We rent out packing cells by the week, and we need our own motorized linear slide to shift cartons and grippers inside them. We'll build 200 a year. Stroke is 1,350 mm, lying level, with 25 kg on the carriage and its centre up to 150 mm above the mounting face. It has to run at 3 m/s, pull away and brake at 10 m/s², make one full-length move every 4 seconds all shift, and come back to the same spot within 0.1 mm. Customers will jog it into the ends at 0.5 m/s, and that mustn't hurt it. Carton dust and staples fall on it all day, so keep them off the working parts. Our fitters must be able to grease it without taking it apart.

The body must be 120 mm wide to match our beams, which bolt up from below into slot 10 nuts in two lines 80 mm apart. Everything, motor and sensors included, must fit in 2,250 x 200 x 270 mm and weigh under 40 kg, so two people can lift it. Tool plates have eight M6 screws in two rows 95 mm apart, at 40 and 90 mm each side of the middle, and a 6 mm dowel in the middle of each row. Use our stock servo: 750 W, 220 V, 2.39 N m at 3,000 rpm, rotor inertia 2.9 kg cm², no brake. Its flange is 80 mm square with a 70 mm pilot and four screws on a 90 mm circle. The shaft is 19 x 35 mm and takes 390 N sideways. The drive goes in the cell's cabinet.

I'd like to stay under €2,000 a unit, motor included. A small machining and sheet-metal shop will make it. There's about €8,000 for tooling in total, and two fitters do all the assembly.

The designer's answer:

**1. What the moves demand**

The payload is 25 kg and I allow 3 kg for the carriage. The belt adds 0.7 kg, and the rotor and pulleys act like about 2 kg more, so the motor moves some 31 kg. At 10 m/s² that takes 310 N, or 330 N with 20 N of friction. A full move lasts 0.75 s: 0.3 s up to speed, 0.15 s at 3 m/s and 0.3 s braking. Over a 4 s cycle the effective force is √((330² + 290²) × 0.3 / 4) = 120 N.

**2. A belt carries the motion**

A ball screw of 20 mm lead would have to turn at 9,000 rpm for 3 m/s, three times the motor's rated speed. A linear motor would be fast enough, but its magnets along the whole stroke don't suit the price and the stock servo would go unused. I choose an open HTD 8M belt, 30 mm wide, of polyurethane with steel cords. Pulleys of 28 teeth give 224 mm a turn, so 3 m/s is 804 rpm.

The belt is tensioned to 400 N. At the peak pull of 384 N (section 3) the slack run stays taut, and the tight run cannot exceed 784 N against an allowed 1,200 N.

**3. The servo folds back over the drive housing**

Straight on the drive shaft, the motor would need over 11 N m, nearly five times its rating. It would also stick out 128 mm from a 120 mm body, and with the home sensor on the other side the width would be about 261 mm. A right-angle gearbox could turn it along the body, but costs more than a belt.

So a second belt, HTD 5M and 20 mm wide, runs up to a motor lying across the housing. Pulleys of 20 and 48 teeth give 2.4:1 at 133.1 mm centres.

- **Force:** each N m at the motor gives 2.4 / 0.03565 × 0.95 = 64 N at the carriage. Rated torque gives 153 N against the 120 N needed.
- **Peak:** I limit the drive to 6 N m, which gives 384 N. The short belt then pulls 6 / 0.0159 = 377 N, inside the motor shaft's 390 N.
- **Belt line:** the belt's middle is 25 mm from the motor flange, so its full width lies over the 35 mm shaft. The belt room is sunk into the box plate to allow this.

**4. One rail, with the belt above and below it**

Two rails would cost more and have to be aligned with each other. One size 20 rail with two long blocks, 136 mm apart, is enough. Braking the payload gives 250 N × 190 mm / 136 mm = 350 N up on one block and down on the other, against a rating of 21.2 kN each.

The upper belt run passes over the rail. The return run goes through a closed channel under it, out of the dirt. A 13 mm slide on the blocks holds both belt ends, each by six teeth. The carriage stands on the slide with a 54 mm neck, which passes through a 56 mm opening in the body.

**5. The body takes most of the tooling money**

The body is one 6063-T6 extrusion, 120 x 102 mm and 1,858 mm long. At 200 a year that is about 370 m of profile, enough to justify a die. It brings the belt channel, nut slots, sensor grooves and screw ports with it. Only the rail and stop seats are skimmed, together, at 34 mm above the base. Milling such hollows from bar is not possible, and a steel beam would threaten the 40 kg.

No other piece needs a mould or die:

- 6061-T6 blocks and plates are milled, and both long-belt pulleys are turned with milled teeth.
- Shafts are C45, turned and ground where they fit.
- The rear and carriage covers, strip clamp, roller frames and flags are laser-cut sheet, and the pulley flanges are spun.
- Ramps, strip guides and rollers are cut from acetal.

**6. Keeping play out of the drive**

Play of 0.03 mm at a key on the 22 mm shaft would be 0.1 mm at the belt, the whole allowance. An M6 screw in the shaft end therefore clamps bearing, spacer and drive pulley against a collar, with the key as well. Both short-belt pulleys have slit clamp hubs.

The drive shaft runs in two 6204 bearings. The one beside the belt box locates the shaft and the other floats. The idler has two 6002 bearings and sits in a fork inside the body. Two screws draw the fork back by up to 10 mm to tension the long belt.

**7. A steel strip closes the top**

Bellows would take up length at both ends of the stroke. A spring-steel strip, 66 x 0.3 mm, takes none. It lies on two magnet strips and arches through the carriage over acetal guides. At a radius of 500 mm its bending stress is 193,000 × 0.3 / (2 × 500) = 58 MPa. Rollers under the ramps lead it down again.

**8. The ends, and greasing**

Polyurethane buffers stand 10 mm beyond each end of the stroke. The loaded carriage brings 31 × 0.5² / 2 = 3.9 J at 0.5 m/s. Each stop block has four M5 screws and two dowels. Limit sensors trip 5 mm before the buffers.

Two nipples on the slide feed the blocks. One faces a plugged 16 mm hole in the body at home, the other after 58 mm of travel.

**9. Leads**

The motor stands still, so no lead flexes. Its power and encoder leads leave toward the drive end. At the usual four diameters 8 mm leads need 4 × 8 + 8 = 40 mm to bend over, and from the top they would have only 270 − 237 = 33 mm. The two limits and the slotted home sensor plug into a junction box on the body. The home sensor's lead crosses inside the body in a clip, its middle 18 mm under the belt.

**Bought parts**

Servo, rail and blocks, belts, short-belt pulleys, bearings, keys, circlips, buffers, magnets, sensors, junction box, nipples, port seals, grease plug, groove cover, cable clip and fasteners.

**Putting it together**

1. Fit magnets, nuts and rail to the body. Run on the blocks and screw down the slide with its shoulder against both.
2. Fit the stops and the home sensor's lead.
3. Build the drive housing with its shaft and bolt it on. Slide in the idler and fork.
4. Thread and clamp the long belt, fit the end plate, then tension and lock.
5. Fit carriage, guides, strip, cover and ramps, then the sensors and flags.
6. Fit the box plate, large pulley and motor. Hang the short belt with the motor let down, tension it, lock it and close the box.
7. Fit the rear cover, end cap, grease plug and earth screw.

For service, the short belt is behind one cover with four screws.

**Check against the brief**

- **Stroke 1,350 mm:** met, with 10 mm to each buffer.
- **3 m/s:** met, at 1,930 motor rpm. The 10 mm strip rollers then turn at about 5,700 rpm, so their wear needs testing.
- **10 m/s²:** met by force, (384 − 20) / 31 = 11.7 m/s², or 10.5 m/s² once the drive's limit comes down as the last paragraph asks. The load's inertia is about 22 times the rotor's, so the drive needs careful tuning.
- **One move every 4 s:** met, 120 N against 153 N.
- **25 kg, centre 150 mm up:** met at the guide. The load may reach only about 75 mm past the table's drive end before it meets the motor or belt box, so the buyer must be asked how long the largest load is.
- **Return within 0.1 mm:** to be tested.
- **Jogging into the ends at 0.5 m/s:** to be tested. The motor's push of up to 384 N adds to the 3.9 J, and how far both squeeze the buffer has to be calculated first. The drive is set to keep to 0.5 m/s until homed. A crash at 3 m/s is a miss, as the buffers are not for it. A drive fault could cause one, and its 31 × 3² / 2 = 140 J could tear the load loose. I set the drive's overspeed trip at 3.3 m/s, 2,120 motor rpm, as a runaway over the whole stroke could gather (384 − 20) × 1.35 = 490 J. Before release, each stop needs a shock absorber sized for the motor's push of 384 N and the 31 × 3.3² / 2 = 169 J at that trip, which will make the axis longer, heavier and dearer. Its stroke, its force on the load and on the stop block's screws, and the length that it adds to the body have still to be worked out. The model has no shock absorbers yet.
- **Dust and staples:** falling dirt is kept off the guide and belts; fine dust, and steel staples that cling above the magnets, are to be tested. A 1 mm gap under the carriage, a 2 mm gap below the motor plate and the sensor-lead notches stay open. So does the home sensor's light slot, which faces up outside the strip: it needs a hood, or an inductive sensor in its place.
- **Greasing without dismantling:** met.
- **Body width, beam nuts, tool plate and servo:** met. The body is 120 mm wide, with its slots for slot 10 nuts 80 mm apart. The table has eight M6 threads at 40 and 90 mm and two 6 mm dowel holes, in rows 95 mm apart. The motor plate takes the 70 mm pilot and four M5 screws on a 90 mm circle.
- **2,250 x 200 x 270 mm:** met before the shock absorbers add length. The axis is 2,020 x 180 x 239 mm over sensor and screw heads, and the motor's leads, bending over at the drive end, reach 54 + 40 − 72 = 22 mm past the rear cover's screws. That leaves 2,250 − 2,020 − 22 = 208 mm for what both shock absorbers add, to be checked once they are chosen.
- **Under 40 kg:** met by estimate, 33 kg before the shock absorbers; to be weighed with them.
- **€2,000 and €8,000 tooling:** not costed. The belt drive, single rail and single die serve them, but quotes for the parts and the die are needed before release. Whether two fitters can build 200 a year isn't shown either, until the assembly hours are added up.

One more point stays open: the short belt has 170 N in each run. At the full 6 N m its slack run loses about 188 N and goes loose, so it could jump teeth. Before release the drive's limit must come down to 2 × 170 × 0.0159 = 5.4 N m, which still gives (5.4 × 64 − 20) / 31 = 10.5 m/s². At 10 m/s² it loses 330 / 64 / 0.0159 / 2 = 162 N, which leaves only 8 N. The 20 N of friction in that sum is a guess, so whether the run stays taut must be checked with the full load.

design.py (build123d, millimetres) builds the pieces and their assembly, and ends with product, the parts list, where each made piece names the folder of its shop programs. Its other words: bodies: what moves as one, the first standing still; joins: how the copies of a body hold; joints: a tree, each at 0 in the pose drawn; flexible: thin and springy; stops: copies that meet at the end of a range; couples: gears, screws, belts and cables; cables: drawn only; order: each copy with the way it comes from, and how far; show: about six seconds of the product at work; stands: false if it is held, hung or bolted down; mounted: what a wall, door or bench holds; bends: pressed aside as the other moves; in_place: wound, tied or threaded where it sits; carries: the load of its use; yearly: how many are made in a year; spec: the ratings, loads, sizes and flows of such a product; drives: what moves each axis; tools: tool points with their payload. Part 1 of 3:

FILE: design.py
"""Strip-sealed timing-belt linear axis, size 120: lead 224, stroke 1350, 750 W servo folded back over the drive housing.

x runs along the body from the idler end to the drive, the belt box is on +y, and the body lies on z = 0.
Round pieces are built about their own z; most others keep the axis's y and z and have their own x = 0.
"""
import math
from typing import NamedTuple

from build123d import *


PX, MX, PY, MY, PZ, MZ = (1, 0, 0), (-1, 0, 0), (0, 1, 0), (0, -1, 0), (0, 0, 1), (0, 0, -1)
SIDES = (-1, 1)
CUT = Mode.SUBTRACT
PITCH = {3: 0.5, 4: 0.7, 5: 0.8, 6: 1, 8: 1.25}  # ISO metric coarse
CLEAR = {3: 3.4, 4: 4.5, 5: 5.5, 6: 6.6}
HEAD_BORE = {3: 6.5, 4: 7.5, 5: 9.5, 6: 11}
SINK = {3: 6.9, 6: 13.7}  # for ISO 10642 heads
LEAD_IN = 0.5  # chamfer of bores, seats and shaft ends
RING_CHAMFER = 0.3
REAM_STOCK = 0.25
TIGHT, EASY, N7, H7 = -0.03, 0.03, -0.02, 0.01  # on the diameter of holes: for dowels, and for outer rings that turn and that stand


class Holes(NamedTuple):
    """Like holes in one face."""
    face: tuple  # the way that the face looks
    at: list  # their mouths
    d: float
    depth: float
    kind: str = "drill"  # drill, ream or tap
    blind: bool = False
    head: tuple = ()  # counterbore: diameter, depth
    sink: float = 0  # countersink or lead-in: diameter at the mouth

    @property
    def core(self):
        """The drill's diameter."""
        return {"drill": self.d, "ream": round(self.d) - REAM_STOCK, "tap": round(self.d - PITCH.get(self.d, 0) + 0.01, 1)}[self.kind]

    @property
    def drilled(self):
        """The drill's full depth: room for chips under a tap or reamer."""
        return self.depth + self.blind * {"drill": 0, "ream": 0.5, "tap": 3 * PITCH.get(self.d, 0)}[self.kind]


def grid(xs, ys, zs):
    return [(x, y, z) for x in xs for y in ys for z in zs]


def both(*sizes):
    return [side * size for size in sizes for side in SIDES]


def mirrored(half):
    """A whole outline from its half at positive first coordinates."""
    return [*half, *[(-p[0], *p[1:]) for p in reversed(half)]]


def oblong(u0, u1, v0, v1, r=0):
    return [(u0, v0, r), (u1, v0, r), (u1, v1, r), (u0, v1, r)]


def bevelled(u0, u1, v0, v1, low, high):
    """A rectangle with chamfers at its lower and upper corners."""
    return [(u0 + low, v0), (u1 - low, v0), (u1, v0 + low), (u1, v1 - high), (u1 - high, v1), (u0 + high, v1), (u0, v1 - high), (u0, v0 + low)]


def polar(r, angle):
    return r * math.cos(math.radians(angle)), r * math.sin(math.radians(angle))


# ---------------------------------------------------------------- axis
STROKE = 1350
OVERRUN = 10  # from each end of the stroke to its buffer
HOME_X = 1650  # middle of the carriage
DRIVE_X, SHAFT_Z = 1928, 50

# ---------------------------------------------------------------- belts
MAIN_PITCH, MAIN_TEETH, MAIN_W = 8, 28, 30  # HTD 8M, lead 224, for a pull of 1200 N, tensioned to 400 N
MAIN_FORM = (0.69, 1.55, 2.45, 0.85)  # land inside and back outside the pitch line, tooth radius, its centre under the land; a tooth is one arc
MAIN_SPAN = 233  # teeth from pulley to pulley
LEAD = MAIN_PITCH * MAIN_TEETH
MAIN_R = LEAD / (2 * math.pi)
IDLER_X = DRIVE_X - MAIN_SPAN * MAIN_PITCH
BELT_END = 94  # the cut ends, from the carriage's middle
BELT_TOP = LEAD / 4 + HOME_X - IDLER_X  # along the belt from the idler's far side to the carriage's middle
BELT_PHASE = BELT_TOP % MAIN_PITCH - MAIN_PITCH / 2  # where its first tooth lies
SHORT_PITCH, SHORT_TEETH, SHORT_W = 5, 88, 20  # HTD 5M, 440 long, for a pull of 450 N, tensioned to 170 N a strand
SHORT_FORM = (0.57, 1.17, 1.45, 0.6)
MOTOR_TEETH, INPUT_TEETH = 20, 48  # 2.4 to 1: the most that the belt box takes
SHAFT_TURN = 360 * BELT_PHASE / LEAD  # the shafts' angles with the carriage at home
MOTOR_TURN = SHAFT_TURN * INPUT_TEETH / MOTOR_TEETH
INPUT_R, MOTOR_R = (teeth * SHORT_PITCH / (2 * math.pi) for teeth in (INPUT_TEETH, MOTOR_TEETH))
SHORT_RUNS = SHORT_PITCH * (SHORT_TEETH - (INPUT_TEETH + MOTOR_TEETH) / 2)
MOTOR_RISE = round((SHORT_RUNS + math.sqrt(SHORT_RUNS**2 - 8 * (INPUT_R - MOTOR_R) ** 2)) / 4, 1)  # centre distance of that belt
MOTOR_Z = SHAFT_Z + MOTOR_RISE

# ---------------------------------------------------------------- body
BODY_L, BODY_W, BODY_H = 1858, 120, 102
SIDE_Y = BODY_W / 2
BODY_TOP_BEVEL, BODY_FOOT_BEVEL, WALL, INNER_WALL = 3, 1.5, 4, 3
RECESS_W, STRIP_Z, OPENING_W, LIP_Z = 90, 101.5, 56, 97
GUTTER_W, GUTTER_DEEP = 5, 0.5  # along both edges of the recess
MAGNET_W, MAGNET_T = 4, 1.5  # in a rebate of each lip
MAGNET_Y = (OPENING_W + MAGNET_W) / 2
GROOVE_Z, GROOVE_MOUTH, GROOVE_LIP, GROOVE_W, GROOVE_DEEP = 84, 3.5, 2, 6, 5.6  # sensor groove for square DIN 562 M3 nuts
BAND_Z, BAND_W, BAND_DEEP = 47.5, 10, 1.5
SLOT_MOUTH, SLOT_LIP, SLOT_W, SLOT_DEEP, SLOT_FLOOR = 10, 4.5, 20, 13.5, 8  # T-slot for slot 10 nuts
SIDE_SLOT_Z = 20
FOOT_SLOT_Y = 40
ENTRY_L, ENTRY_DEEP, ENTRY_R = 20, 6, 3.5  # the lips are cut away here to let nuts in
FOOT_ENTRY_L = 25  # likewise at both ends of the foot slots
SHELF_Z, SHELF_HALF, DUCT_Z = 35.5, 33.5, 49  # web under the rail, and the floor beside it
PORTS = [(FOOT_SLOT_Y, SIDE_SLOT_Z), (49, 93.5)]  # screw ports for M6
PORT_D, PORT_SLIT = 5, 3
DOWEL_Y, DOWEL_Z, DOWEL_D, DOWEL_L = 52, 47.5, 5, 16
IDLER_BAY_L, BAY_HALF, BAY_R = 112, 21, 9.5  # the web is cut away for the idler
NOTCH_L, NOTCH_W, NOTCH_DEEP = 18, 3.4, 9  # in the floor of both sensor grooves, open to the drive end: the home sensor's lead is laid in here
GREASE_PORT_X, GREASE_Z = 29, 69  # the two nipples, from the carriage's middle
GREASE_X, GREASE_D, GREASE_SPOT = HOME_X - GREASE_PORT_X, 16, (21, 1.5)  # plugged hole for a DIN 71412 coupler: one nipple faces it at home, the other 58 on
PRY_X, PRY_L, PRY_W, PRY_DEEP = GREASE_X - 12, 10, 4, 2.5  # notch for a blade under the plug's rim

RAIL_X, RAIL_L, RAIL_Z = 975, 1620, 34  # profile rail 20
RAIL_W, RAIL_H, RAIL_WAIST, RAIL_PITCH, RAIL_HOLES, RAIL_SINK = 20, 17.5, 14.6, 60, 27, 8.5
SEAT_W = RAIL_W + 0.1
RAIL_XS = [RAIL_PITCH * (k - RAIL_HOLES // 2) for k in range(RAIL_HOLES)]
RIB_Z = 23  # underside of the rib that takes the rail screws
BLOCK_X, BLOCK_H, BLOCK_GAP, BLOCK_W, BLOCK_L, BLOCK_STEEL, BLOCK_HOLES = 68, 30, 4.6, 44, 92.2, 65.2, (50, 32)
BLOCK_BOSS_D, O_RING, O_RING_SEAT = 10, (4, 1.5), (7.1, 1.2)  # top grease port of a block's inner end cap

# ---------------------------------------------------------------- carriage
SLIDE_L, SLIDE_W, SLIDE_T = 290, 54, 13
SHOULDER_H = 5  # under the slide's +y edge: the reference faces of both blocks lie against it
SLIDE_Z = RAIL_Z + BLOCK_H
SLIDE_TOP = SLIDE_Z + SLIDE_T
CARRIAGE_L, CARRIAGE_W, CARRIAGE_Z, CARRIAGE_TOP = 300, 110, 103, 126
LEDGE_Y, COVER_Z, COVER_T = 42.5, 122.5, 1.5
WING_Y, WING_R, NECK_L, BRIDGE_Z = 39, 5.5, 140, 108
TUNNEL_W, TUNNEL_Z = MAIN_W + 3, 89  # the belt's way through the neck
ROW_Y, LOAD_XS, END_HOLE_X = 47.5, (40, 90), 140
NECK_SCREW_XS, NECK_SCREW_Y = (20, 62), 21
TONGUE_L, TONGUE_W, TONGUE_T, TONGUE_PLAY = 14, 9, 8, 0.2
RAMP_L, RAMP_NOSE_Z, RAMP_ANGLE, RAMP_R, RAMP_BLEND = 35, 111, 30, 6, 8
RAMP_FLAT = RAMP_L - (CARRIAGE_TOP - RAMP_NOSE_Z) / math.tan(math.radians(RAMP_ANGLE))
RAMP_BAY_L, RAMP_BAY_W, RAMP_BAY_Z, POCKET_R = 24, 81, 114, 3.5
COVER_TAB_L, COVER_TAB_W, REBATE_L, REBATE_W, REBATE_PLAY = 2.7, 70, 3.5, 78, 0.25
GUIDE_X, GUIDE_L, GUIDE_W, GUIDE_T, GUIDE_R, GUIDE_SCREW_Y = 60, 20, 72, 4, 2, 10
ROLLER_X, ROLLER_D, ROLLER_L, ROLLER_TREAD, ROLLER_NECK, ROLLER_BORE = 17, 10, 37.5, 20, 8, 4.1
PIN_D, PIN_L = 4, 80
FRAME_X0, FRAME_X1, FRAME_W, FRAME_Z, FRAME_SCREW = 4, 23, 78, 103.5, (8, 25)
SHEET_T = BEND_R = 1
GRIP_X, GRIP_TEETH, GRIP_T, GRIP_FOOT, GRIP_W, GRIP_SCREW = 120, 6, 8, 4, MAIN_W + 2, (14, 21.5)
GRIP_L = GRIP_TEETH * MAIN_PITCH
GRIP_GROOVE_W, GRIP_GROOVE_DEEP, GRIP_GROOVE_R, GRIP_MOUTH, GRIP_FLARE = 5.2, 3.6, 2.5, 6.4, 30  # for HTD 8M teeth, flared for their roots
CLAMP_FOOT_Z, CLAMP_Z, CLAMP_TOP, CLAMP_GAP = SLIDE_TOP + GRIP_FOOT, 87, 92, GRIP_W + 0.6  # its feet seat with the belt's back squeezed by 0.2

FLAG_L, FLAG_TOP, FLAG_EAR_Z, FLAG_BEND_L, FLAG_STEP_Z, FLAG_HEM_Z = 60, 124, 114, 50, 111.5, 103
FLAG_T, FLAG_Y, VANE_W, VANE_Z = 2, -66.7, 14, 89
FLAG_SLOT_L, FLAG_SCREW_X, FLAG_SCREW_Z = 42, 17, 119.5
LIMIT_VANE_Y, LIMIT_VANE_Z = 69.5, 78  # the flag on the belt box's side passes 1.5 before the limit sensors

# ---------------------------------------------------------------- cover strip
STRIP_W = 66
STRIP_T = 0.3
STRIP_FOLD_R = 5 * STRIP_T
STRIP_R = 500  # it is straight when free, and arches over the guides with 0.4 of slack, enough for 30 K; the wave is drawn as arcs and slopes
TAB_Z, TAB_SCREW_Y, TAB_SCREW_Z = 88, 20, 93.5  # end that is folded down under the cap
TAIL_W, TAIL_END, TAIL_SCREW_X, TAIL_SCREW_Y, TAIL_SLOT_L = 26, 67, 60, 7, 7.4  # end that runs through the housing
ROLLER_PLAY = 0.5  # above the lying strip, which springs up against the rollers
ROLLER_Z = STRIP_Z + STRIP_T + ROLLER_PLAY + ROLLER_D / 2
LIFT_X = CARRIAGE_L / 2 + ROLLER_X + math.sqrt(ROLLER_PLAY * (2 * STRIP_R - ROLLER_D - ROLLER_PLAY))  # where the strip leaves the body
STRIP_SLIT, STRIP_SLIT_DEEP = oblong(-STRIP_W / 2 - 3, STRIP_W / 2 + 3, BODY_H - 4, BODY_H, 2), 4  # in the housing: the strip's shoulders can be set 2 each way
STRIP_CLAMP, STRIP_CLAMP_T = oblong(-30, 30, -5, 5, 2), 2
STRIP_BAR, STRIP_BAR_T = oblong(-6, 6, -TAIL_W / 2, TAIL_W / 2, 2), 4

# ---------------------------------------------------------------- stops and sensors
STOP_T, STOP_W, STOP_TOP, STOP_FOOT_L, STOP_FOOT_Z = 15, 36, 79, 24, 53
STOP_SCREW_XS, STOP_SCREW_Y, STOP_DOWEL_XS = (6, 18), 12, (-7, 12)
BUFFER_D, BUFFER_H, BUFFER_STUD, BUFFER_Z = 15, 15, 13, 70.5  # stops the loaded carriage from 0.5 m/s, the limit of jogging and homing
STOP_XS = (HOME_X - STROKE - OVERRUN - SLIDE_L / 2 - BUFFER_H, HOME_X + OVERRUN + SLIDE_L / 2 + BUFFER_H)
HOME_T, HOME_W, HOME_Z0, HOME_Z1, HOME_GAP, HOME_GAP_Z, HOME_EARS, HOME_PITCH = 6.4, 13.4, 72, 96, 5, 87, (26, 3, 7), 19
HOME_PLUG_Y, HOME_PLUG_Z, HOME_PLUG_IN, HOME_PLUG_OUT = -3.5, 76, 4, 5  # behind the sensor
LIMIT_SIZE, LIMIT_NOSE, LIMIT_SCREW_XS, LIMIT_GRIP = (28, 7, 12), 6, (9, 17), 3  # from its sensing spot
LIMIT_REACH = (FLAG_BEND_L + OVERRUN) / 2  # set for the full stroke; both limits slide inward along the +y groove
LIMIT_XS = (HOME_X - STROKE - LIMIT_REACH, HOME_X + LIMIT_REACH)
GROOVE_COVER_XS = (LIMIT_XS[0] + 60, LIMIT_XS[1] - 80)  # keeps the far limit's lead in the groove
CORD_D, CLIP_T, CLIP_REACH, CLIP_Z = 3, 1.2, 9.5, 64  # the sensor leads, and the clip that holds the home sensor's behind the stop block, 18 under the belt
JUNCTION_X, JUNCTION_SIZE, JUNCTION_PITCH, JUNCTION_SCREW_X = 1780, (96, 30, 20), 18, 41  # on the side slot beside the belt box
PLUG_THREAD, PLUG_L = 6.5, 32  # M8 x 1, three pins

# ---------------------------------------------------------------- idler end
CAP_L, CAP_H, CAP_BEVEL = 20, 105, 4
CAP_OUTLINE = bevelled(-SIDE_Y, SIDE_Y, 0, CAP_H, CAP_BEVEL, CAP_BEVEL)
CAP_BAY = oblong(-56, 56, 3.5, 102.5, 5.5)
CAP_BAY_DEEP, CAP_SCREW_ZS = 17, (30, 70)  # its screws are on the belt box's side
PLATE_T = 10
PLATE_OUTLINE = oblong(-55.7, CAP_BAY[1][0], 3.8, STRIP_Z, 6)  # the cap is screwed against its +y edge
DRAW_Y, LOCK_Y = 27.5, 12  # draw screws and lock screws of the fork
FORK_BACK, FORK_BAR, FORK_NOSE, FORK_W, FORK_GAP = 54, 10, 16, 66, 44  # from the idler's axis
FORK_H = 2 * (SHAFT_Z - SHELF_Z)
AXLE_D, AXLE_HEAD_D = 15, 19  # its head lies in one cheek, and the spacer is pushed into the other from outside
IDLER_BEARING = (15, 32, 9, 20.4)  # 6002: bore, outside, width, inner ring

# ---------------------------------------------------------------- pulleys of the long belt
PULLEY_D = 2 * (MAIN_R - MAIN_FORM[0])
PULLEY_FACE, HUB_D, PULLEY_L = MAIN_W + 2, 42, MAIN_W + 8
GROOVE_R, GROOVE_SUNK, GROOVE_FLARE = 2.6, 0.85, 3.1  # HTD 8M groove: root radius, its centre under the rim, half the mouth
FLANGE_D, FLANGE_BORE, FLANGE_T, FLANGE_SCREW_R = 78, HUB_D + 0.6, 1.5, 26
FLARE_D, FLARE_ANGLE, FLARE_R = 71, 15, 6  # the flange's rim leads the belt in

# ---------------------------------------------------------------- drive end
HOUSING_X0, HOUSING_X1, HOUSING_H, HOUSING_BEVEL, HOUSING_FOOT_BEVEL = BODY_L - DRIVE_X, 68, 105, 3, 0.5
HOUSING_OUTLINE = bevelled(-SIDE_Y, SIDE_Y, 0, HOUSING_H, HOUSING_FOOT_BEVEL, HOUSING_BEVEL)
PULLEY_BAY = oblong(-BAY_HALF, BAY_HALF, 8, STRIP_Z + STRIP_T, 7.5)
DRIVE_BEARING = (20, 47, 14, 28.6)  # 6204
BEARING_Y, MOUTH_D, MOUTH_DEEP = 27, 48, 8
SIDE_HOLES = (110, 70)
REAR_T, REAR_SCREW_Y, REAR_SCREW_ZS = 2, 50, (35, 70)
EARTH_X = 56  # beside the belt box
BOX_SCREW = (27, 18)  # from the shaft
BORE_CLIPS = {32: (1.2, 33.7, 1.3, 5.4, 3.2, 2.5, 6.6), 47: (1.75, 49.5, 1.85, 6.4, 4.4, 2.5, 7.3)}  # DIN 472: thickness, groove, its width, lug, ring, hole, gap
SHAFT_CLIP = (1.2, 19, 1.3, 4, 2.6, 2, 3.6)  # DIN 471 20, likewise
OUTER_Y = BEARING_Y + DRIVE_BEARING[2]
SHAFT_Y0, SHAFT_Y1, SEAT_D, COLLAR_D, NECK_D, INPUT_D, INPUT_Y = 0.5 - OUTER_Y, 103, 22, 27, 19, 15, 69
SHAFT_WASHER_T = 5  # its M6 clamps bearing, spacer and drive pulley against the collar, so the key has no play to cross
K6, SLIP = 0.01, -0.02  # on the diameter of bearing seats, and of seats that slide
MAIN_KEY, INPUT_KEY = (6, 32, 3.5, 2.8), (5, 20, 3, 2.3)  # DIN 6885 A: width, length, depth in shaft and hub
PILOT_D, PILOT_BORE, PILOT_IN = 46.93, 41, 3

BOX_W, BOX_Z0, BOX_Z1, BOX_BEVEL, BOX_PLATE_T, BOX_COVER_T = 86, 7, 239, 3, 15, 32
BOX_OUTLINE = bevelled(-BOX_W / 2, BOX_W / 2, BOX_Z0, BOX_Z1, BOX_BEVEL, BOX_BEVEL)
BOX_Y = SIDE_Y + BOX_PLATE_T
BOX_BAY_Y = INPUT_Y - 1.5  # the belt's room is sunk into the plate, so that the belt runs over the motor's shaft
BOX_WALL, BOX_FLOOR, BOX_BAY_R, BOX_CORNER, SHAFT_HOLE = 3, 2.5, 22, 5.5, 30
BOX_BAY = oblong(BOX_WALL - BOX_W / 2, BOX_W / 2 - BOX_WALL, BOX_Z0 + BOX_WALL, BOX_Z1 - BOX_WALL, BOX_BAY_R)
WHEEL_ROOM_D = 82  # round the input pulley, in plate and cover
BELT_ROOMS = [(BOX_Z0 + BOX_WALL, 163, BOX_W - 2 * BOX_WALL), (131, 211, 48)]  # in the plate, round the belt and the motor pulley: from, to, width
MOTOR_W, MOTOR_Y, MOTOR_PLATE_T, MOTOR_PLATE_R = 80, 55, 13, 4
SADDLE_Y = MOTOR_Y + MOTOR_PLATE_T
PULLEY_HOLE, LOCK_SCREW, SLIDE_TRAVEL, SADDLE_Z = 44, (30, 10), 8, 185
SPIGOT_W, SPIGOT_Y = 76, SIDE_Y - 0.2  # the part of the motor plate that lies in the box plate
SADDLE = oblong(-SPIGOT_W / 2 - 0.1, SPIGOT_W / 2 + 0.1, *[SADDLE_Z + z for z in both((MOTOR_W + SLIDE_TRAVEL) / 2)], POCKET_R)  # the motor plate slides in this pocket
TENSION_Y, GIB_Y, GIB_Z, SMALL_HOLE_Z = 64.5, 66, 175, 153
SHORT_FACE, SHORT_FLANGE = SHORT_W + 2, 1  # only the motor pulley has flanges: the belt slips off the other
SLIT = 1


class Hub(NamedTuple):
    """A slit clamp hub; z counts from where its pulley's teeth begin."""
    d: float
    root: float
    end: float
    screw: int
    offset: float  # of the screw, from the axis


MOTOR_HUB = Hub(38, -SHORT_FLANGE, -10.5, 4, 13.5)
INPUT_HUB = Hub(40, SHORT_FACE, SHAFT_Y1 - INPUT_Y, 5, 14)
HUB_JAW = 4  # from the slit to the screw's head

# ---------------------------------------------------------------- servo, 750 W; lengths back from its flange
MOTOR_PILOT, MOTOR_PILOT_H, MOTOR_CIRCLE, MOTOR_SHAFT_D, MOTOR_SHAFT_L = 70, 3, 90, 19, 35
MOTOR_FLANGE_T, MOTOR_FLANGE_BEVEL, MOTOR_RING, MOTOR_L, MOTOR_CONE = 8, 4, (95, 99), 124, (74, 48, 4)
MOTOR_FLAT, MOTOR_FLUTE, MOTOR_FLUTE_R = 22, 25, 5
MOTOR_BOLT = polar(MOTOR_CIRCLE / 2, 45)[0]
POWER_BOX = [(63, 39), (93, 39), (93, 44), (88, 51), (63, 51)]
ENCODER_BOX = [(108, 0), (128, 0), (128, 36), (121, 45), (114, 45), (108, 42)]
POWER_W, ENCODER_W, OUTLET_D, OUTLET_TOP, OUTLETS = 30, 24, 8, 54, (56, 105)
POWER_SCREW_BACK, PLINTH = 74, (34, 62, 94, 1.5)  # under the terminal cover: width, from, to, height
REAR_SCREW, RING_SCREW, FLANGE_NOTCH_Z = (36, -19), (37, 21), -21  # one of four each, and the notches in the flange
ROTOR_D, ROTOR_SPAN = 50, (22, 80)  # 2.9 kg cm2

# ---------------------------------------------------------------- holes
def at_stops(xs):
    """Places from a stop block's face, at both ends of the body."""
    return [stop + way * x for stop, way in zip(STOP_XS, (1, -1)) for x in xs]


PORT_PLACES = [(side * y, z) for y, z in PORTS for side in SIDES]
BODY_TOP_HOLES = [
    Holes(PZ, [(RAIL_X + x, 0, RAIL_Z) for x in RAIL_XS], 5, RAIL_Z - RIB_Z, "tap"),  # rail
    Holes(PZ, grid(at_stops(STOP_SCREW_XS), both(STOP_SCREW_Y), [RAIL_Z]), 5, RAIL_Z - RIB_Z, "tap"),  # stop blocks
    Holes(PZ, grid(at_stops(STOP_DOWEL_XS), [0], [RAIL_Z]), DOWEL_D + TIGHT, DOWEL_L / 2, "ream", True, sink=DOWEL_D + 0.6)]  # their dowels
BODY_END_HOLES = [holes for x, face in ((0, MX), (BODY_L, PX)) for holes in (
    Holes(face, [(x, y, z) for y, z in PORT_PLACES], 6, 22, "tap"),  # screw ports
    Holes(face, grid([x], both(DOWEL_Y), [DOWEL_Z]), DOWEL_D + TIGHT, DOWEL_L / 2, "ream", True, sink=DOWEL_D + 0.6))]  # dowels
GREASE_HOLE = Holes(PY, [(GREASE_X, SIDE_Y, GREASE_Z)], GREASE_D, WALL, head=GREASE_SPOT)
HOUSING_BOLTS = Holes(PX, [(HOUSING_X1, y, z) for y, z in PORT_PLACES], CLEAR[6], (HOUSING_X1 - HOUSING_X0) / 2, head=(HEAD_BORE[6], 6.5))
BOLT_RELIEF = Holes(MX, [(HOUSING_X0, y, z) for y, z in PORT_PLACES], 7, HOUSING_BOLTS.depth, blind=True)  # their wider front halves
HOUSING_HOLES = [
    Holes(MX, grid([HOUSING_X0], both(DOWEL_Y), [DOWEL_Z]), DOWEL_D + EASY, DOWEL_L / 2 + 1, "ream", True, sink=DOWEL_D + 0.6),  # dowels
    Holes(PX, grid([HOUSING_X1], both(REAR_SCREW_Y), REAR_SCREW_ZS), 4, 10, "tap", True),  # rear cover
    Holes(MY, grid(both(SIDE_HOLES[0] / 2), [-SIDE_Y], [SHAFT_Z + z for z in both(SIDE_HOLES[1] / 2)]), 8, 11, "tap", True),
    Holes(PY, grid(both(BOX_SCREW[0]), [SIDE_Y], [SHAFT_Z + z for z in both(BOX_SCREW[1])]), 6, 15, "tap", True),  # box plate
    Holes(PZ, grid([TAIL_SCREW_X], both(TAIL_SCREW_Y), [HOUSING_H]), CLEAR[3], HOUSING_H - STRIP_Z, sink=SINK[3]),  # the strip's tail, behind the motor
    Holes(PY, [(EARTH_X, SIDE_Y, SHAFT_Z)], 5, 10, "tap", True)]  # earth screw, its thread left bare
SHAFT_THREAD = Holes(MZ, [(0, 0, SHAFT_Y0)], 6, 17, "tap", True)
WASHER_HOLE = Holes(PZ, [(0, 0, SHAFT_WASHER_T)], CLEAR[6], SHAFT_WASHER_T, sink=SINK[6])
PLATE_HOLES = [  # body and fork, lock screws, strip, dowels and cap
    Holes(MX, [(-PLATE_T, y, z) for y, z in [*PORT_PLACES, *[(y, SHAFT_Z) for y in both(DRAW_Y)]]], CLEAR[6], PLATE_T),
    Holes(MX, grid([-PLATE_T], both(LOCK_Y), [SHAFT_Z]), 6, PLATE_T, "tap"),
    Holes(MX, grid([-PLATE_T], both(TAB_SCREW_Y), [TAB_SCREW_Z]), 3, PLATE_T, "tap"),
    Holes(PX, grid([0], both(DOWEL_Y), [DOWEL_Z]), DOWEL_D + EASY, PLATE_T, "ream"),
    Holes(PY, grid([-PLATE_T / 2], [CAP_BAY[1][0]], CAP_SCREW_ZS), 3, 8, "tap", True)]
CAP_HOLES = [Holes(PY, grid([-PLATE_T / 2], [SIDE_Y], CAP_SCREW_ZS), CLEAR[3], SIDE_Y - CAP_BAY[1][0], sink=SINK[3])]
FORK_HOLES = [  # draw screws, axle and its set screws
    Holes(MX, grid([-FORK_BACK], both(DRAW_Y), [0]), 6, 28, "tap", True),
    Holes(PY, [(0, FORK_W / 2, 0)], AXLE_HEAD_D, FORK_W, "ream", sink=AXLE_HEAD_D + 2 * LEAD_IN),
    Holes(PZ, grid([0], both(DRAW_Y), [FORK_H / 2]), 5, (FORK_H - AXLE_HEAD_D) / 2 + 0.5, "tap")]
STOP_HOLES = [  # body, dowels, buffer and cable clip
    Holes(PZ, grid(STOP_SCREW_XS, both(STOP_SCREW_Y), [STOP_FOOT_Z]), CLEAR[5], STOP_FOOT_Z - RAIL_Z),
    Holes(MZ, grid(STOP_DOWEL_XS, [0], [RAIL_Z]), DOWEL_D + EASY, DOWEL_L / 2 + 1, "ream", True, sink=DOWEL_D + 0.6),
    Holes(MX, [(-STOP_T, 0, BUFFER_Z)], 4, STOP_T, "tap"),
    Holes(MX, [(-STOP_T, 0, CLIP_Z - CLIP_REACH)], 4, 9, "tap", True)]
BLOCK_SCREWS = grid([bx + x for bx in both(BLOCK_X) for x in both(BLOCK_HOLES[0] / 2)], both(BLOCK_HOLES[1] / 2), [SLIDE_TOP])
GRIP_SCREWS = [(x, y) for x in both(GRIP_SCREW[0]) for y in both(GRIP_SCREW[1])]
SLIDE_HOLES = [  # guide blocks, neck, belt clamps and dowels
    Holes(PZ, BLOCK_SCREWS, CLEAR[5], SLIDE_T, head=(HEAD_BORE[5], 6)),
    Holes(PZ, grid(both(*NECK_SCREW_XS), both(NECK_SCREW_Y), [SLIDE_TOP]), 5, SLIDE_T + SHOULDER_H, "tap"),
    Holes(PZ, [(gx + x, y, SLIDE_TOP) for gx in both(GRIP_X) for x, y in GRIP_SCREWS], 4, SLIDE_T + SHOULDER_H, "tap"),
    Holes(PZ, grid([0], both(NECK_SCREW_Y), [SLIDE_TOP]), DOWEL_D + TIGHT, DOWEL_L / 2, "ream", True, sink=DOWEL_D + 0.6)]
NIPPLE_PLACES = grid(both(GREASE_PORT_X), [SLIDE_W / 2], [GREASE_Z])
GREASE_WAYS = [  # each nipple's thread, the drilling across, and the one down to its block
    Holes(PY, NIPPLE_PLACES, 6, 7, "tap", True),
    Holes(PY, NIPPLE_PLACES, 3, SLIDE_W / 2 + 2, blind=True),
    Holes(MZ, grid(both(GREASE_PORT_X), [0], [SLIDE_Z]), 3, GREASE_Z - SLIDE_Z + 2, blind=True)]
CARRIAGE_HOLES = [
    Holes(PZ, grid(both(*LOAD_XS), both(ROW_Y), [CARRIAGE_TOP]), 6, 12, "tap", True),  # M6 for the load
    Holes(PZ, grid([0], both(ROW_Y), [CARRIAGE_TOP]), 6, 10, "ream", True, sink=6.6),  # 6 H7 for the load's dowels
    Holes(PZ, grid(both(END_HOLE_X), both(ROW_Y), [CARRIAGE_TOP]), CLEAR[3], CARRIAGE_TOP - CARRIAGE_Z - TONGUE_T, head=(HEAD_BORE[3], 10)),  # ramp caps
    Holes(PZ, grid(both(*NECK_SCREW_XS), both(NECK_SCREW_Y), [BRIDGE_Z]), CLEAR[5], BRIDGE_Z - SLIDE_TOP, head=(HEAD_BORE[5], 12)),  # neck
    Holes(PZ, grid(both(GUIDE_X), both(GUIDE_SCREW_Y), [BRIDGE_Z]), 3, 8, "tap", True),  # strip guides
    Holes(MZ, grid([0], both(NECK_SCREW_Y), [SLIDE_TOP]), DOWEL_D + EASY, DOWEL_L / 2 + 1, "ream", True, sink=DOWEL_D + 0.6),  # dowels
    *[Holes((0, side, 0), grid(both(FLAG_SCREW_X), [side * CARRIAGE_W / 2], [FLAG_SCREW_Z]), 3, 7, "tap", True) for side in SIDES]]  # both flags
RAMP_HOLES = [  # tongues and roller frame
    Holes(MZ, grid([END_HOLE_X - CARRIAGE_L / 2], both(ROW_Y), [CARRIAGE_Z]), 3, TONGUE_T, "tap"),
    Holes(MZ, grid([FRAME_SCREW[0]], both(FRAME_SCREW[1]), [RAMP_BAY_Z]), 3, 8, "tap", True)]
GUIDE_HOLES = [Holes(PZ, grid([0], both(GUIDE_SCREW_Y), [GUIDE_T]), CLEAR[3], GUIDE_T, sink=7.7)]
GRIP_HOLES = [Holes(PZ, [(x, y, GRIP_FOOT) for x, y in GRIP_SCREWS], CLEAR[4], GRIP_FOOT)]
CLAMP_HOLES = [Holes(PZ, [(x, y, CLAMP_TOP) for x, y in GRIP_SCREWS], CLEAR[4], CLAMP_TOP - CLAMP_FOOT_Z)]
BAR_HOLES = [Holes(PZ, grid([0], both(TAIL_SCREW_Y), [STRIP_BAR_T]), 3, STRIP_BAR_T, "tap")]
FLANGE_SCREWS = [polar(FLANGE_SCREW_R, 45 + 90 * k) for k in range(4)]
PULLEY_HOLES = [Holes((0, 0, side), [(x, y, side * PULLEY_FACE / 2) for x, y in FLANGE_SCREWS], 3, 8, "tap", True) for side in SIDES]
BOX_CORNERS = [(x, z) for x in both(BOX_W / 2 - BOX_CORNER) for z in (BOX_Z0 + BOX_CORNER, BOX_Z1 - BOX_CORNER)]
LOCK_SCREWS = [(x, z) for x in both(LOCK_SCREW[0]) for z in both(LOCK_SCREW[1])]
LOCK_SLOTS = [(x, SADDLE_Z + z, CLEAR[5] + SLIDE_TRAVEL, CLEAR[5]) for x, z in LOCK_SCREWS]  # x, z, length, width
BOX_PLATE_HOLES = [
    Holes(PY, [(x, BOX_BAY_Y, z) for x, _, z in HOUSING_HOLES[3].at], CLEAR[6], BOX_BAY_Y - SIDE_Y, sink=SINK[6]),  # housing
    Holes(PY, [(x, BOX_Y, z) for x, z in BOX_CORNERS], 4, 9, "tap", True),  # cover
    Holes(PZ, [(0, TENSION_Y, BOX_Z1)], CLEAR[3], BOX_Z1 - SADDLE[2][1], head=(HEAD_BORE[3], 4)),  # tension screw
    Holes(MX, [(-BOX_W / 2, GIB_Y, GIB_Z)], 3, BOX_W / 2 + SADDLE[0][0], "tap", sink=3.8),  # set screw against the motor plate
    Holes(MX, [(-BOX_W / 2, GIB_Y, SMALL_HOLE_Z)], 2, BOX_W / 2 + SADDLE[0][0])]
BOX_COVER_HOLES = [Holes(PY, [(x, BOX_Y + BOX_COVER_T, z) for x, z in BOX_CORNERS], CLEAR[4], BOX_COVER_T, head=(HEAD_BORE[4], 4.5))]
MOTOR_PLATE_HOLES = [
    Holes(MY, grid(both(MOTOR_BOLT), [MOTOR_Y], both(MOTOR_BOLT)), 5, MOTOR_PLATE_T, "tap"),  # servo flange
    Holes(PY, [(x, SADDLE_Y, z) for x, z in LOCK_SCREWS], 5, MOTOR_PLATE_T - MOTOR_PILOT_H - LEAD_IN, "tap"),  # lock screws
    Holes(PZ, [(0, TENSION_Y, MOTOR_W / 2)], 3, 15, "tap", True)]  # tension screw

# ---------------------------------------------------------------- outlines: (u, v) or (u, v, corner radius)
T_SLOT = mirrored([(SLOT_MOUTH / 2, -1), (SLOT_MOUTH / 2, SLOT_LIP), (SLOT_W / 2, SLOT_LIP, 0.5), (SLOT_W / 2, SLOT_DEEP - (SLOT_W - SLOT_FLOOR) / 2), (SLOT_FLOOR / 2, SLOT_DEEP)])
NUT_GROOVE = mirrored([(GROOVE_MOUTH / 2, -1), (GROOVE_MOUTH / 2, GROOVE_LIP), (GROOVE_W / 2, GROOVE_LIP), (GROOVE_W / 2, GROOVE_DEEP)])
CAVITY = mirrored([
    (SHELF_HALF, SHELF_Z), (SHELF_HALF, DUCT_Z + 3, 1), (SHELF_HALF + INNER_WALL, DUCT_Z + 3, 1), (SHELF_HALF + INNER_WALL, DUCT_Z, 1),
    (47.5, DUCT_Z, 1), (51, 53, 2), (SIDE_Y - WALL, 53, 1), (SIDE_Y - WALL, 78, 0.5), (51.5, 78, 1.5), (51.5, 87.5, 1), (43, 87.5, 4), (43, LIP_Z, 2),
    (OPENING_W / 2, LIP_Z, 1), (OPENING_W / 2, BODY_H + 1)])
BELT_CHANNEL = mirrored([(26, WALL, 1), (26, 9, 2), (SHELF_HALF, 16.5, 2), (SHELF_HALF, 30.5, 2), (19, 30.5, 2), (16, RIB_Z, 1)])
CHAMBER = [(SHELF_HALF + INNER_WALL, 26.5, 1), (43.5, 26.5, 2), (51, 34, 2), (SIDE_Y - WALL, 34, 1), (SIDE_Y - WALL, 42, 1), (51, 42, 2), (47.5, DUCT_Z - INNER_WALL, 1), (SHELF_HALF + INNER_WALL, DUCT_Z - INNER_WALL, 1)]
RAIL_SEAT = oblong(0, BODY_L, -SEAT_W / 2, SEAT_W / 2)
IDLER_BAY = oblong(-IDLER_BAY_L, IDLER_BAY_L, -BAY_HALF, BAY_HALF, BAY_R)
STOP_OUTLINE = oblong(-STOP_T, STOP_FOOT_L, -STOP_W / 2, STOP_W / 2)
STOP_STEP = oblong(0, STOP_FOOT_L, -STOP_W / 2, STOP_W / 2)
STOP_SEAT_XS = sorted(at_stops((-STOP_T - 8, STOP_FOOT_L + 8)))
STOP_SEATS = [oblong(*xs, -STOP_W / 2 - 0.5, STOP_W / 2 + 0.5, 7.5) for xs in (STOP_SEAT_XS[:2], STOP_SEAT_XS[2:])]
MOTOR_PLATE_OUTLINE = oblong(-MOTOR_W / 2, MOTOR_W / 2, -MOTOR_W / 2, MOTOR_W / 2, MOTOR_PLATE_R)
SPIGOT_OUTLINE = oblong(-SPIGOT_W / 2, SPIGOT_W / 2, -MOTOR_W / 2, MOTOR_W / 2, MOTOR_PLATE_R)
SLIDE_OUTLINE = oblong(-SLIDE_L / 2, SLIDE_L / 2, -SLIDE_W / 2, SLIDE_W / 2, 2)
BLOCK_SEAT = oblong(-SLIDE_L / 2, SLIDE_L / 2, -SLIDE_W / 2, BLOCK_W / 2)
NECK_OUTLINE = oblong(-NECK_L / 2, NECK_L / 2, -SLIDE_W / 2, SLIDE_W / 2)
CARRIAGE_OUTLINE = oblong(-CARRIAGE_L / 2, CARRIAGE_L / 2, -CARRIAGE_W / 2, CARRIAGE_W / 2)
FORK_OUTLINE = [(-FORK_BACK, -FORK_W / 2, 2), (FORK_NOSE, -FORK_W / 2, 2), (FORK_NOSE, -FORK_GAP / 2, 2), (FORK_BAR - FORK_BACK, -FORK_GAP / 2, 5.5),
                (FORK_BAR - FORK_BACK, FORK_GAP / 2, 5.5), (FORK_NOSE, FORK_GAP / 2, 2), (FORK_NOSE, FORK_W / 2, 2), (-FORK_BACK, FORK_W / 2, 2)]
TONGUE_Y0, TONGUE_Y1 = ROW_Y - TONGUE_W / 2, ROW_Y + TONGUE_W / 2
RAMP_OUTLINE = [(x, y, *r) for y, x, *r in mirrored([
    (TONGUE_Y0, 0), (TONGUE_Y0, -TONGUE_L), (TONGUE_Y1, -TONGUE_L), (TONGUE_Y1, 0), (CARRIAGE_W / 2, 0), (CARRIAGE_W / 2, RAMP_L, RAMP_R)])]
COVER_OUTLINE = mirrored([(CARRIAGE_L / 2 - 0.1, -LEDGE_Y + 0.2), (CARRIAGE_L / 2 - 0.1, -COVER_TAB_W / 2), (CARRIAGE_L / 2 + COVER_TAB_L, -COVER_TAB_W / 2, 1),
                          (CARRIAGE_L / 2 + COVER_TAB_L, COVER_TAB_W / 2, 1), (CARRIAGE_L / 2 - 0.1, COVER_TAB_W / 2), (CARRIAGE_L / 2 - 0.1, LEDGE_Y - 0.2)])
PULLEY_GROOVE = [(PULLEY_D / 2 + 1, -GROOVE_FLARE - 0.6), (PULLEY_D / 2 - GROOVE_SUNK, -GROOVE_R), (PULLEY_D / 2 - GROOVE_SUNK, GROOVE_R), (PULLEY_D / 2 + 1, GROOVE_FLARE + 0.6)]


def strip_slope():
    """The strip's angle between the body and a guide's rounded edge, in radians."""
    run, rise = LIFT_X - (GUIDE_X + GUIDE_L / 2 - GUIDE_R), BRIDGE_Z + GUIDE_T - STRIP_Z
    across = STRIP_R + STRIP_T + GUIDE_R
    return math.asin(across / math.hypot(run, across - rise)) - math.atan2(across - rise, run)


def strip_path():
    """The middle of the strip's thickness, (x, z, radius), from the folded tab to the tail."""
    low, r, slope = STRIP_Z + STRIP_T / 2, STRIP_R + STRIP_T / 2, strip_slope()
    foot, tab = LIFT_X - r * math.tan(slope / 2), -PLATE_T - STRIP_T / 2
    return [(tab, TAB_Z, 0), (tab, low, STRIP_FOLD_R + STRIP_T / 2), (HOME_X - foot, low, r), (HOME_X, low + foot * math.tan(slope), r), (HOME_X + foot, low, r), (DRIVE_X + TAIL_END, low, 0)]


# ---------------------------------------------------------------- features
def profile(points):
    """A sketch from an outline with corner radii."""
    with BuildSketch() as sketch:
        Polygon(*[p[:2] for p in points], align=None)
        for r in {p[2] for p in points if len(p) > 2 and p[2]}:
            fillet([sketch.vertices().sort_by_distance((*p[:2], 0))[0] for p in points if p[2:] == (r,)], r)
    return sketch.sketch


def disc(d, u=0, v=0):
    with BuildSketch() as sketch:
        with Locations((u, v)):
            Circle(d / 2)
    return sketch.sketch


def prism(axis, section, start, end, mode=Mode.ADD):
    """Extrudes an outline or a sketch along "x" (drawn in y, z), "y" (in x, z) or "z" (in x, y)."""
    plane, way = {"x": (Plane.YZ.offset(start), PX), "y": (Plane.XZ.offset(-start), PY), "z": (Plane.XY.offset(start), PZ)}[axis]
    extrude(plane * (profile(section) if isinstance(section, list) else section), amount=end - start, dir=way, mode=mode)


def turned(points, mode=Mode.ADD, at=Location()):
    """Revolves an outline of (radius, z) about z."""
    revolve(at * (Plane.XZ * profile(points)), Axis.Z.located(at), mode=mode)


def facing(point, way):
    return Location(Plane(point, z_dir=way))


def drill(*patterns):
    for h in patterns:
        with BuildPart(mode=Mode.PRIVATE) as tool:
            Cylinder(h.d / 2, h.depth, align=(Align.CENTER, Align.CENTER, Align.MAX))
            if h.drilled > h.depth:
                Cylinder(h.core / 2, h.drilled, align=(Align.CENTER, Align.CENTER, Align.MAX))
            if h.head:
                Cylinder(h.head[0] / 2, h.head[1], align=(Align.CENTER, Align.CENTER, Align.MAX))
            if h.sink:
                Cone(h.d / 2, h.sink / 2, (h.sink - h.d) / 2, align=(Align.CENTER, Align.CENTER, Align.MAX))
        with Locations(*[facing(p, h.face) for p in h.at]):
            add(tool.part, mode=CUT)


def bore(point, way, d, depth):
    """A seat with its lead-in, sunk from point against way."""
    turned([(0, 0), (d / 2 + LEAD_IN, 0), (d / 2, -LEAD_IN), (d / 2, -depth), (0, -depth)], CUT, facing(point, way))


def sleeve(bore_d, d, length):
    """The outline of a ring with chamfered edges, from z = 0."""
    return bevelled(bore_d / 2, d / 2, 0, length, RING_CHAMFER, RING_CHAMFER)


def folded(path, t):
    """The section of a sheet whose middle follows (u, v, radius)."""
    def side(hand):
        points = []
        for k, (u, v, r) in enumerate(path):
            ways = [Vector(b[0] - a[0], b[1] - a[1]).normalized() for a, b in zip(path[max(k - 1, 0):k + 1], path[max(k, 1):k + 2])]
            a, b = ways[0], ways[-1]
            shift = Vector(-a.Y - b.Y, a.X + b.X) * (hand * t / 2 / (1 + a.dot(b)))
            points.append((u + shift.X, v + shift.Y, r and r - hand * math.copysign(t / 2, a.cross(b).Z)))
        return points
    return side(1) + side(-1)[::-1]


def slot(u, v, length, width, angle=0):
    with BuildSketch() as sketch:
        with Locations((u, v)):
            SlotOverall(length, width, rotation=angle)
    return sketch.sketch


# ---------------------------------------------------------------- made pieces: frame
def body_section():
    """The extruded section, in y and z."""
    outside, cavity, channel, chamber, t_slot, groove = map(profile, (
        bevelled(-SIDE_Y, SIDE_Y, 0, BODY_H, BODY_FOOT_BEVEL, BODY_TOP_BEVEL), CAVITY, BELT_CHANNEL, CHAMBER, T_SLOT, NUT_GROOVE))
    with BuildSketch() as section:
        add(outside)
        add([cavity, channel, chamber], mode=CUT)
        with Locations((0, STRIP_Z)):
            Rectangle(RECESS_W, BODY_H, align=(Align.CENTER, Align.MIN), mode=CUT)
        with Locations(((RECESS_W - GUTTER_W) / 2, STRIP_Z)):
            Rectangle(GUTTER_W, 2 * GUTTER_DEEP, mode=CUT)
        with Locations((MAGNET_Y, STRIP_Z)):
            Rectangle(MAGNET_W + 0.2, 2 * MAGNET_T, mode=CUT)
        with Locations((SIDE_Y, BAND_Z)):
            Rectangle(2 * BAND_DEEP, BAND_W, mode=CUT)
        with Locations((FOOT_SLOT_Y, 0), Location((SIDE_Y, SIDE_SLOT_Z), 90)):
            add(t_slot, mode=CUT)
        with Locations(Location((SIDE_Y, GROOVE_Z), 90)):
            add(groove, mode=CUT)
        with Locations(Location(PORTS[0], 0), Location(PORTS[1], 180)):  # open screw ports
            Circle(PORT_D / 2, mode=CUT)
            Rectangle(PORT_SLIT, 7, align=(Align.CENTER, Align.MIN), mode=CUT)
        split(bisect_by=Plane.YZ)
        mirror(about=Plane.YZ)
    return section.sketch


def entry_pocket(x, middle, length):
    """Where nuts enter a T-slot, in x and across the slot; it is open to the body's end."""
    return oblong(x - length, x + length, middle - SLOT_W / 2, middle + SLOT_W / 2, ENTRY_R)


def make_body():
    with BuildPart() as body:
        prism("x", body_section(), 0, BODY_L)
        for seat in (RAIL_SEAT, *STOP_SEATS):  # skimmed in one set-up
            prism("z", seat, RAIL_Z, SHELF_Z, CUT)
        prism("z", IDLER_BAY, RIB_Z, SHELF_Z, CUT)
        for side in SIDES:
            for x in (0, BODY_L):
                prism("y", entry_pocket(x, SIDE_SLOT_Z, ENTRY_L), side * SIDE_Y, side * (SIDE_Y - ENTRY_DEEP), CUT)
                prism("z", entry_pocket(x, side * FOOT_SLOT_Y, FOOT_ENTRY_L), 0, ENTRY_DEEP, CUT)
            prism("y", slot(BODY_L, GROOVE_Z, 2 * NOTCH_L, NOTCH_W), side * SIDE_Y, side * (SIDE_Y - NOTCH_DEEP), CUT)
        prism("y", slot(PRY_X, GREASE_Z, PRY_L, PRY_W), SIDE_Y - PRY_DEEP, SIDE_Y, CUT)
        drill(*BODY_TOP_HOLES, *BODY_END_HOLES, GREASE_HOLE)
    return body.part


def make_drive_housing():
    _, groove_d, groove_w, *_ = BORE_CLIPS[47]
    with BuildPart() as housing:
        prism("x", HOUSING_OUTLINE, HOUSING_X0, HOUSING_X1)
        prism("x", PULLEY_BAY, HOUSING_X0, HOUSING_X1, CUT)
        prism("x", STRIP_SLIT, HOUSING_X0, HOUSING_X0 + STRIP_SLIT_DEEP, CUT)
        bore((0, SIDE_Y, SHAFT_Z), PY, DRIVE_BEARING[1] + H7, BODY_W)  # 47 H7 for both 6204 bearings; the one at the open side floats
        prism("y", disc(MOUTH_D, 0, SHAFT_Z), -SIDE_Y, MOUTH_DEEP - SIDE_Y, CUT)
        bore((0, MOUTH_DEEP - SIDE_Y, SHAFT_Z), MY, DRIVE_BEARING[1], MOUTH_DEEP)  # leads in from the mouth
        prism("y", disc(groove_d, 0, SHAFT_Z), BEARING_Y - groove_w, BEARING_Y, CUT)  # for DIN 472 47
        drill(HOUSING_BOLTS, BOLT_RELIEF, *HOUSING_HOLES)
    return housing.part


def make_rear_cover():
    with BuildPart() as cover:
        prism("x", HOUSING_OUTLINE, 0, REAR_T)
        for _, y, z in HOUSING_HOLES[1].at:
            prism("x", disc(CLEAR[4], y, z), 0, REAR_T, CUT)
    return cover.part


def make_end_plate():
    with BuildPart() as plate:
        prism("x", PLATE_OUTLINE, -PLATE_T, 0)
        prism("y", [(-PLATE_T, STRIP_Z - BEND_R), (BEND_R - PLATE_T, STRIP_Z), (-PLATE_T, STRIP_Z)], -SIDE_Y, SIDE_Y, CUT)  # under the strip's fold
        drill(*PLATE_HOLES)
    return plate.part


def make_end_cap():
    with BuildPart() as cap:
        prism("x", CAP_OUTLINE, -CAP_L, 0)
        prism("x", CAP_BAY, -CAP_BAY_DEEP, 0, CUT)
        drill(*CAP_HOLES)
    return cap.part


def make_tension_fork():
    with BuildPart() as fork:
        prism("z", FORK_OUTLINE, -FORK_H / 2, FORK_H / 2)
        drill(*FORK_HOLES)
        bore((0, -FORK_W / 2, 0), MY, AXLE_HEAD_D, (FORK_W - FORK_GAP) / 2)  # leads the spacer in
    return fork.part

def make_stop_block():
    with BuildPart() as stop:
        prism("z", STOP_OUTLINE, RAIL_Z, STOP_TOP)
        prism("z", STOP_STEP, STOP_FOOT_Z, STOP_TOP, CUT)
        drill(*STOP_HOLES)
    return stop.part


def strip_plan():
    """The strip's outline from above; its shoulders end in the housing's slit."""
    shoulder = BODY_L + STRIP_SLIT_DEEP / 2
    return [(x, y, *r) for y, x, *r in mirrored([(STRIP_W / 2, -2 * PLATE_T), (STRIP_W / 2, shoulder), (TAIL_W / 2, shoulder), (TAIL_W / 2, DRIVE_X + TAIL_END)])]


def make_cover_strip():
    with BuildPart() as strip:
        prism("y", folded(strip_path(), STRIP_T), -STRIP_W / 2, STRIP_W / 2)
        prism("z", strip_plan(), 0, CARRIAGE_TOP, Mode.INTERSECT)
        for side in SIDES:
            prism("x", disc(CLEAR[3], side * TAB_SCREW_Y, TAB_SCREW_Z), -2 * PLATE_T, 0, CUT)
            prism("z", slot(DRIVE_X + TAIL_SCREW_X, side * TAIL_SCREW_Y, TAIL_SLOT_L, CLEAR[3]), 0, CARRIAGE_TOP, CUT)
    return strip.part


def make_strip_clamp():
    with BuildPart() as clamp:
        prism("x", STRIP_CLAMP, -STRIP_CLAMP_T, 0)
        for y in both(TAB_SCREW_Y):
            prism("x", disc(CLEAR[3], y), -STRIP_CLAMP_T, 0, CUT)
    return clamp.part


def make_strip_bar():
    with BuildPart() as bar:
        prism("z", STRIP_BAR, 0, STRIP_BAR_T)
        drill(*BAR_HOLES)
    return bar.part


def make_box_plate():
    with BuildPart() as plate:
        prism("y", BOX_OUTLINE, SIDE_Y, BOX_Y)
        prism("y", SADDLE, SIDE_Y, SADDLE_Y, CUT)
        prism("y", disc(WHEEL_ROOM_D, 0, SHAFT_Z), BOX_BAY_Y, BOX_Y, CUT)
        for z0, z1, width in BELT_ROOMS:
            prism("y", slot(0, (z0 + z1) / 2, z1 - z0, width, 90), BOX_BAY_Y, BOX_Y, CUT)
        for sizes in LOCK_SLOTS:
            prism("y", slot(*sizes, 90), SADDLE_Y, BOX_Y, CUT)
        bore((0, SIDE_Y, SHAFT_Z), MY, DRIVE_BEARING[1], PILOT_IN)
        prism("y", disc(SHAFT_HOLE, 0, SHAFT_Z), SIDE_Y, BOX_Y, CUT)
        drill(*BOX_PLATE_HOLES)
    return plate.part


def make_box_cover():
    with BuildPart() as cover:
        prism("y", BOX_OUTLINE, BOX_Y, BOX_Y + BOX_COVER_T)
        for room in (BOX_BAY, disc(WHEEL_ROOM_D, 0, SHAFT_Z)):
            prism("y", room, BOX_Y, BOX_Y + BOX_COVER_T - BOX_FLOOR, CUT)
        drill(*BOX_COVER_HOLES)
    return cover.part


def make_motor_plate():
    with BuildPart() as plate:
        prism("y", MOTOR_PLATE_OUTLINE, MOTOR_Y, SPIGOT_Y)
        prism("y", SPIGOT_OUTLINE, SPIGOT_Y, SADDLE_Y)
        bore((0, MOTOR_Y, 0), MY, MOTOR_PILOT, MOTOR_PILOT_H + LEAD_IN)  # 70 H7 and M5 on a circle of 90, for an 80 mm servo flange
        prism("y", disc(PULLEY_HOLE), MOTOR_Y, SADDLE_Y, CUT)
        drill(*MOTOR_PLATE_HOLES)
    return plate.part


# ---------------------------------------------------------------- made pieces: shafts and pulleys
def shaft_steps():
    """(diameter, from, to) along the drive shaft: bearing, pulley, collar, bearing, neck, input pulley."""
    bearing, outer = DRIVE_BEARING[0] + K6, OUTER_Y + 4
    return [(bearing, SHAFT_Y0, LEAD_IN - BEARING_Y), (SEAT_D + SLIP, LEAD_IN - BEARING_Y, PULLEY_L / 2), (COLLAR_D, PULLEY_L / 2, BEARING_Y),
            (bearing, BEARING_Y, outer), (NECK_D, outer, INPUT_Y), (INPUT_D + SLIP, INPUT_Y, SHAFT_Y1)]


SHAFT_GROOVE = (SHAFT_CLIP[1], OUTER_Y, OUTER_Y + SHAFT_CLIP[2])  # for the circlip: diameter, from, to
KEYWAYS = [(MAIN_KEY, SEAT_D, 0), (INPUT_KEY, INPUT_D, INPUT_Y + SHORT_FACE - INPUT_KEY[1] / 2)]  # key, shaft, middle


def make_drive_shaft():
    steps = shaft_steps()
    with BuildPart() as shaft:
        turned([(0, SHAFT_Y0), *[(d / 2, z) for d, z0, z1 in steps for z in (z0, z1)], (0, SHAFT_Y1)])
        rims = shaft.edges().filter_by(GeomType.CIRCLE).sort_by(Axis.Z)
        chamfer([rims[0], rims[-1]], LEAD_IN)
        turned(oblong(SHAFT_GROOVE[0] / 2, COLLAR_D, *SHAFT_GROOVE[1:]), CUT)
        for (width, length, deep, _), d, z in KEYWAYS:
            prism("x", slot(0, z, length, width, 90), d / 2 - deep, d, CUT)
        drill(SHAFT_THREAD)
    return shaft.part


def make_shaft_washer():
    with BuildPart() as washer:
        prism("z", disc(COLLAR_D), 0, SHAFT_WASHER_T)
        chamfer(washer.edges().filter_by(GeomType.CIRCLE), RING_CHAMFER)
        drill(WASHER_HOLE)
    return washer.part


def toothed_blank():
    """Rim, hubs and flange holes that both pulleys of the long belt have."""
    with BuildSketch() as groove:
        Polygon(*PULLEY_GROOVE, align=None)
        with Locations((PULLEY_D / 2 - GROOVE_SUNK, 0)):
            Circle(GROOVE_R)
    with BuildSketch() as rim:
        Circle(PULLEY_D / 2)
        with PolarLocations(0, MAIN_TEETH):
            add(groove.sketch, mode=CUT)
    with BuildPart() as blank:
        prism("z", rim.sketch, -PULLEY_FACE / 2, PULLEY_FACE / 2)
        Cylinder(HUB_D / 2, PULLEY_L)
        drill(*PULLEY_HOLES)
    return blank.part


def make_drive_pulley():
    width, _, _, deep = MAIN_KEY
    with BuildPart() as pulley:
        add(toothed_blank())
        for side in SIDES:
            bore((0, 0, side * PULLEY_L / 2), (0, 0, side), SEAT_D, PULLEY_L / 2)
        prism("z", oblong(0, SEAT_D / 2 + deep, -width / 2, width / 2), -PULLEY_L / 2, PULLEY_L / 2, CUT)
    return pulley.part


def make_idler_pulley():
    _, groove_d, groove_w, *_ = BORE_CLIPS[32]
    stop = PULLEY_L / 2 - IDLER_BEARING[2]
    with BuildPart() as pulley:
        add(toothed_blank())
        for side in SIDES:
            bore((0, 0, side * PULLEY_L / 2), (0, 0, side), IDLER_BEARING[1] + N7, PULLEY_L / 2)  # 32 N7 for both 6002 bearings
            prism("z", disc(groove_d), side * stop, side * (stop - groove_w), CUT)
    return pulley.part


FLANGE_PATH = [(FLANGE_BORE / 2, FLANGE_T / 2, 0), (FLARE_D / 2, FLANGE_T / 2, FLARE_R),
               (FLANGE_D / 2, FLANGE_T / 2 + (FLANGE_D - FLARE_D) / 2 * math.tan(math.radians(FLARE_ANGLE)), 0)]
FLANGE_HOLES = Holes(PZ, [(x, y, FLANGE_T) for x, y in FLANGE_SCREWS], CLEAR[3], FLANGE_T)


def make_pulley_flange():
    with BuildPart() as flange:
        turned(folded(FLANGE_PATH, FLANGE_T))
        drill(FLANGE_HOLES)
    return flange.part


SHAFT_SPACER = (SEAT_D + 0.1, COLLAR_D, BEARING_Y - PULLEY_L / 2)  # bore, outside, length
IDLER_SPACER = (AXLE_D + 0.02, AXLE_HEAD_D - 0.03, (FORK_W - PULLEY_L) / 2)
IDLER_SLEEVE = (AXLE_D + 0.1, AXLE_HEAD_D, PULLEY_L - 2 * IDLER_BEARING[2])  # between the inner rings
SLEEVE_RIB_D, SLEEVE_RIB_L = IDLER_BEARING[1] - 0.4, 8  # keeps it centred in the pulley until the axle is in
PILOT_RING = (PILOT_BORE, PILOT_D, SIDE_Y + PILOT_IN - BEARING_Y - DRIVE_BEARING[2] - 0.2)  # backs the bearing and centres the box plate


def make_ring(bore_d, d, length):
    with BuildPart() as ring:
        turned(sleeve(bore_d, d, length))
    return ring.part


def make_shaft_spacer():
    return make_ring(*SHAFT_SPACER)


def make_idler_spacer():
    return make_ring(*IDLER_SPACER)


def make_idler_sleeve():
    bore_d, d, length = IDLER_SLEEVE
    with BuildPart() as ring:
        turned(sleeve(bore_d, d, length))
        turned(oblong(d / 2 - 1, SLEEVE_RIB_D / 2, (length - SLEEVE_RIB_L) / 2, (length + SLEEVE_RIB_L) / 2))
        chamfer(ring.edges().filter_by(GeomType.CIRCLE).group_by(SortBy.RADIUS)[-1], RING_CHAMFER)
    return ring.part


def make_pilot_ring():
    return make_ring(*PILOT_RING)


def make_idler_axle():
    with BuildPart() as axle:
        prism("z", disc(AXLE_HEAD_D + SLIP), PULLEY_L / 2, FORK_W / 2)
        chamfer(axle.edges().filter_by(GeomType.CIRCLE), LEAD_IN)
        prism("z", disc(AXLE_D + SLIP), -FORK_W / 2, PULLEY_L / 2)
        chamfer(axle.edges().sort_by(Axis.Z)[0], LEAD_IN)
    return axle.part
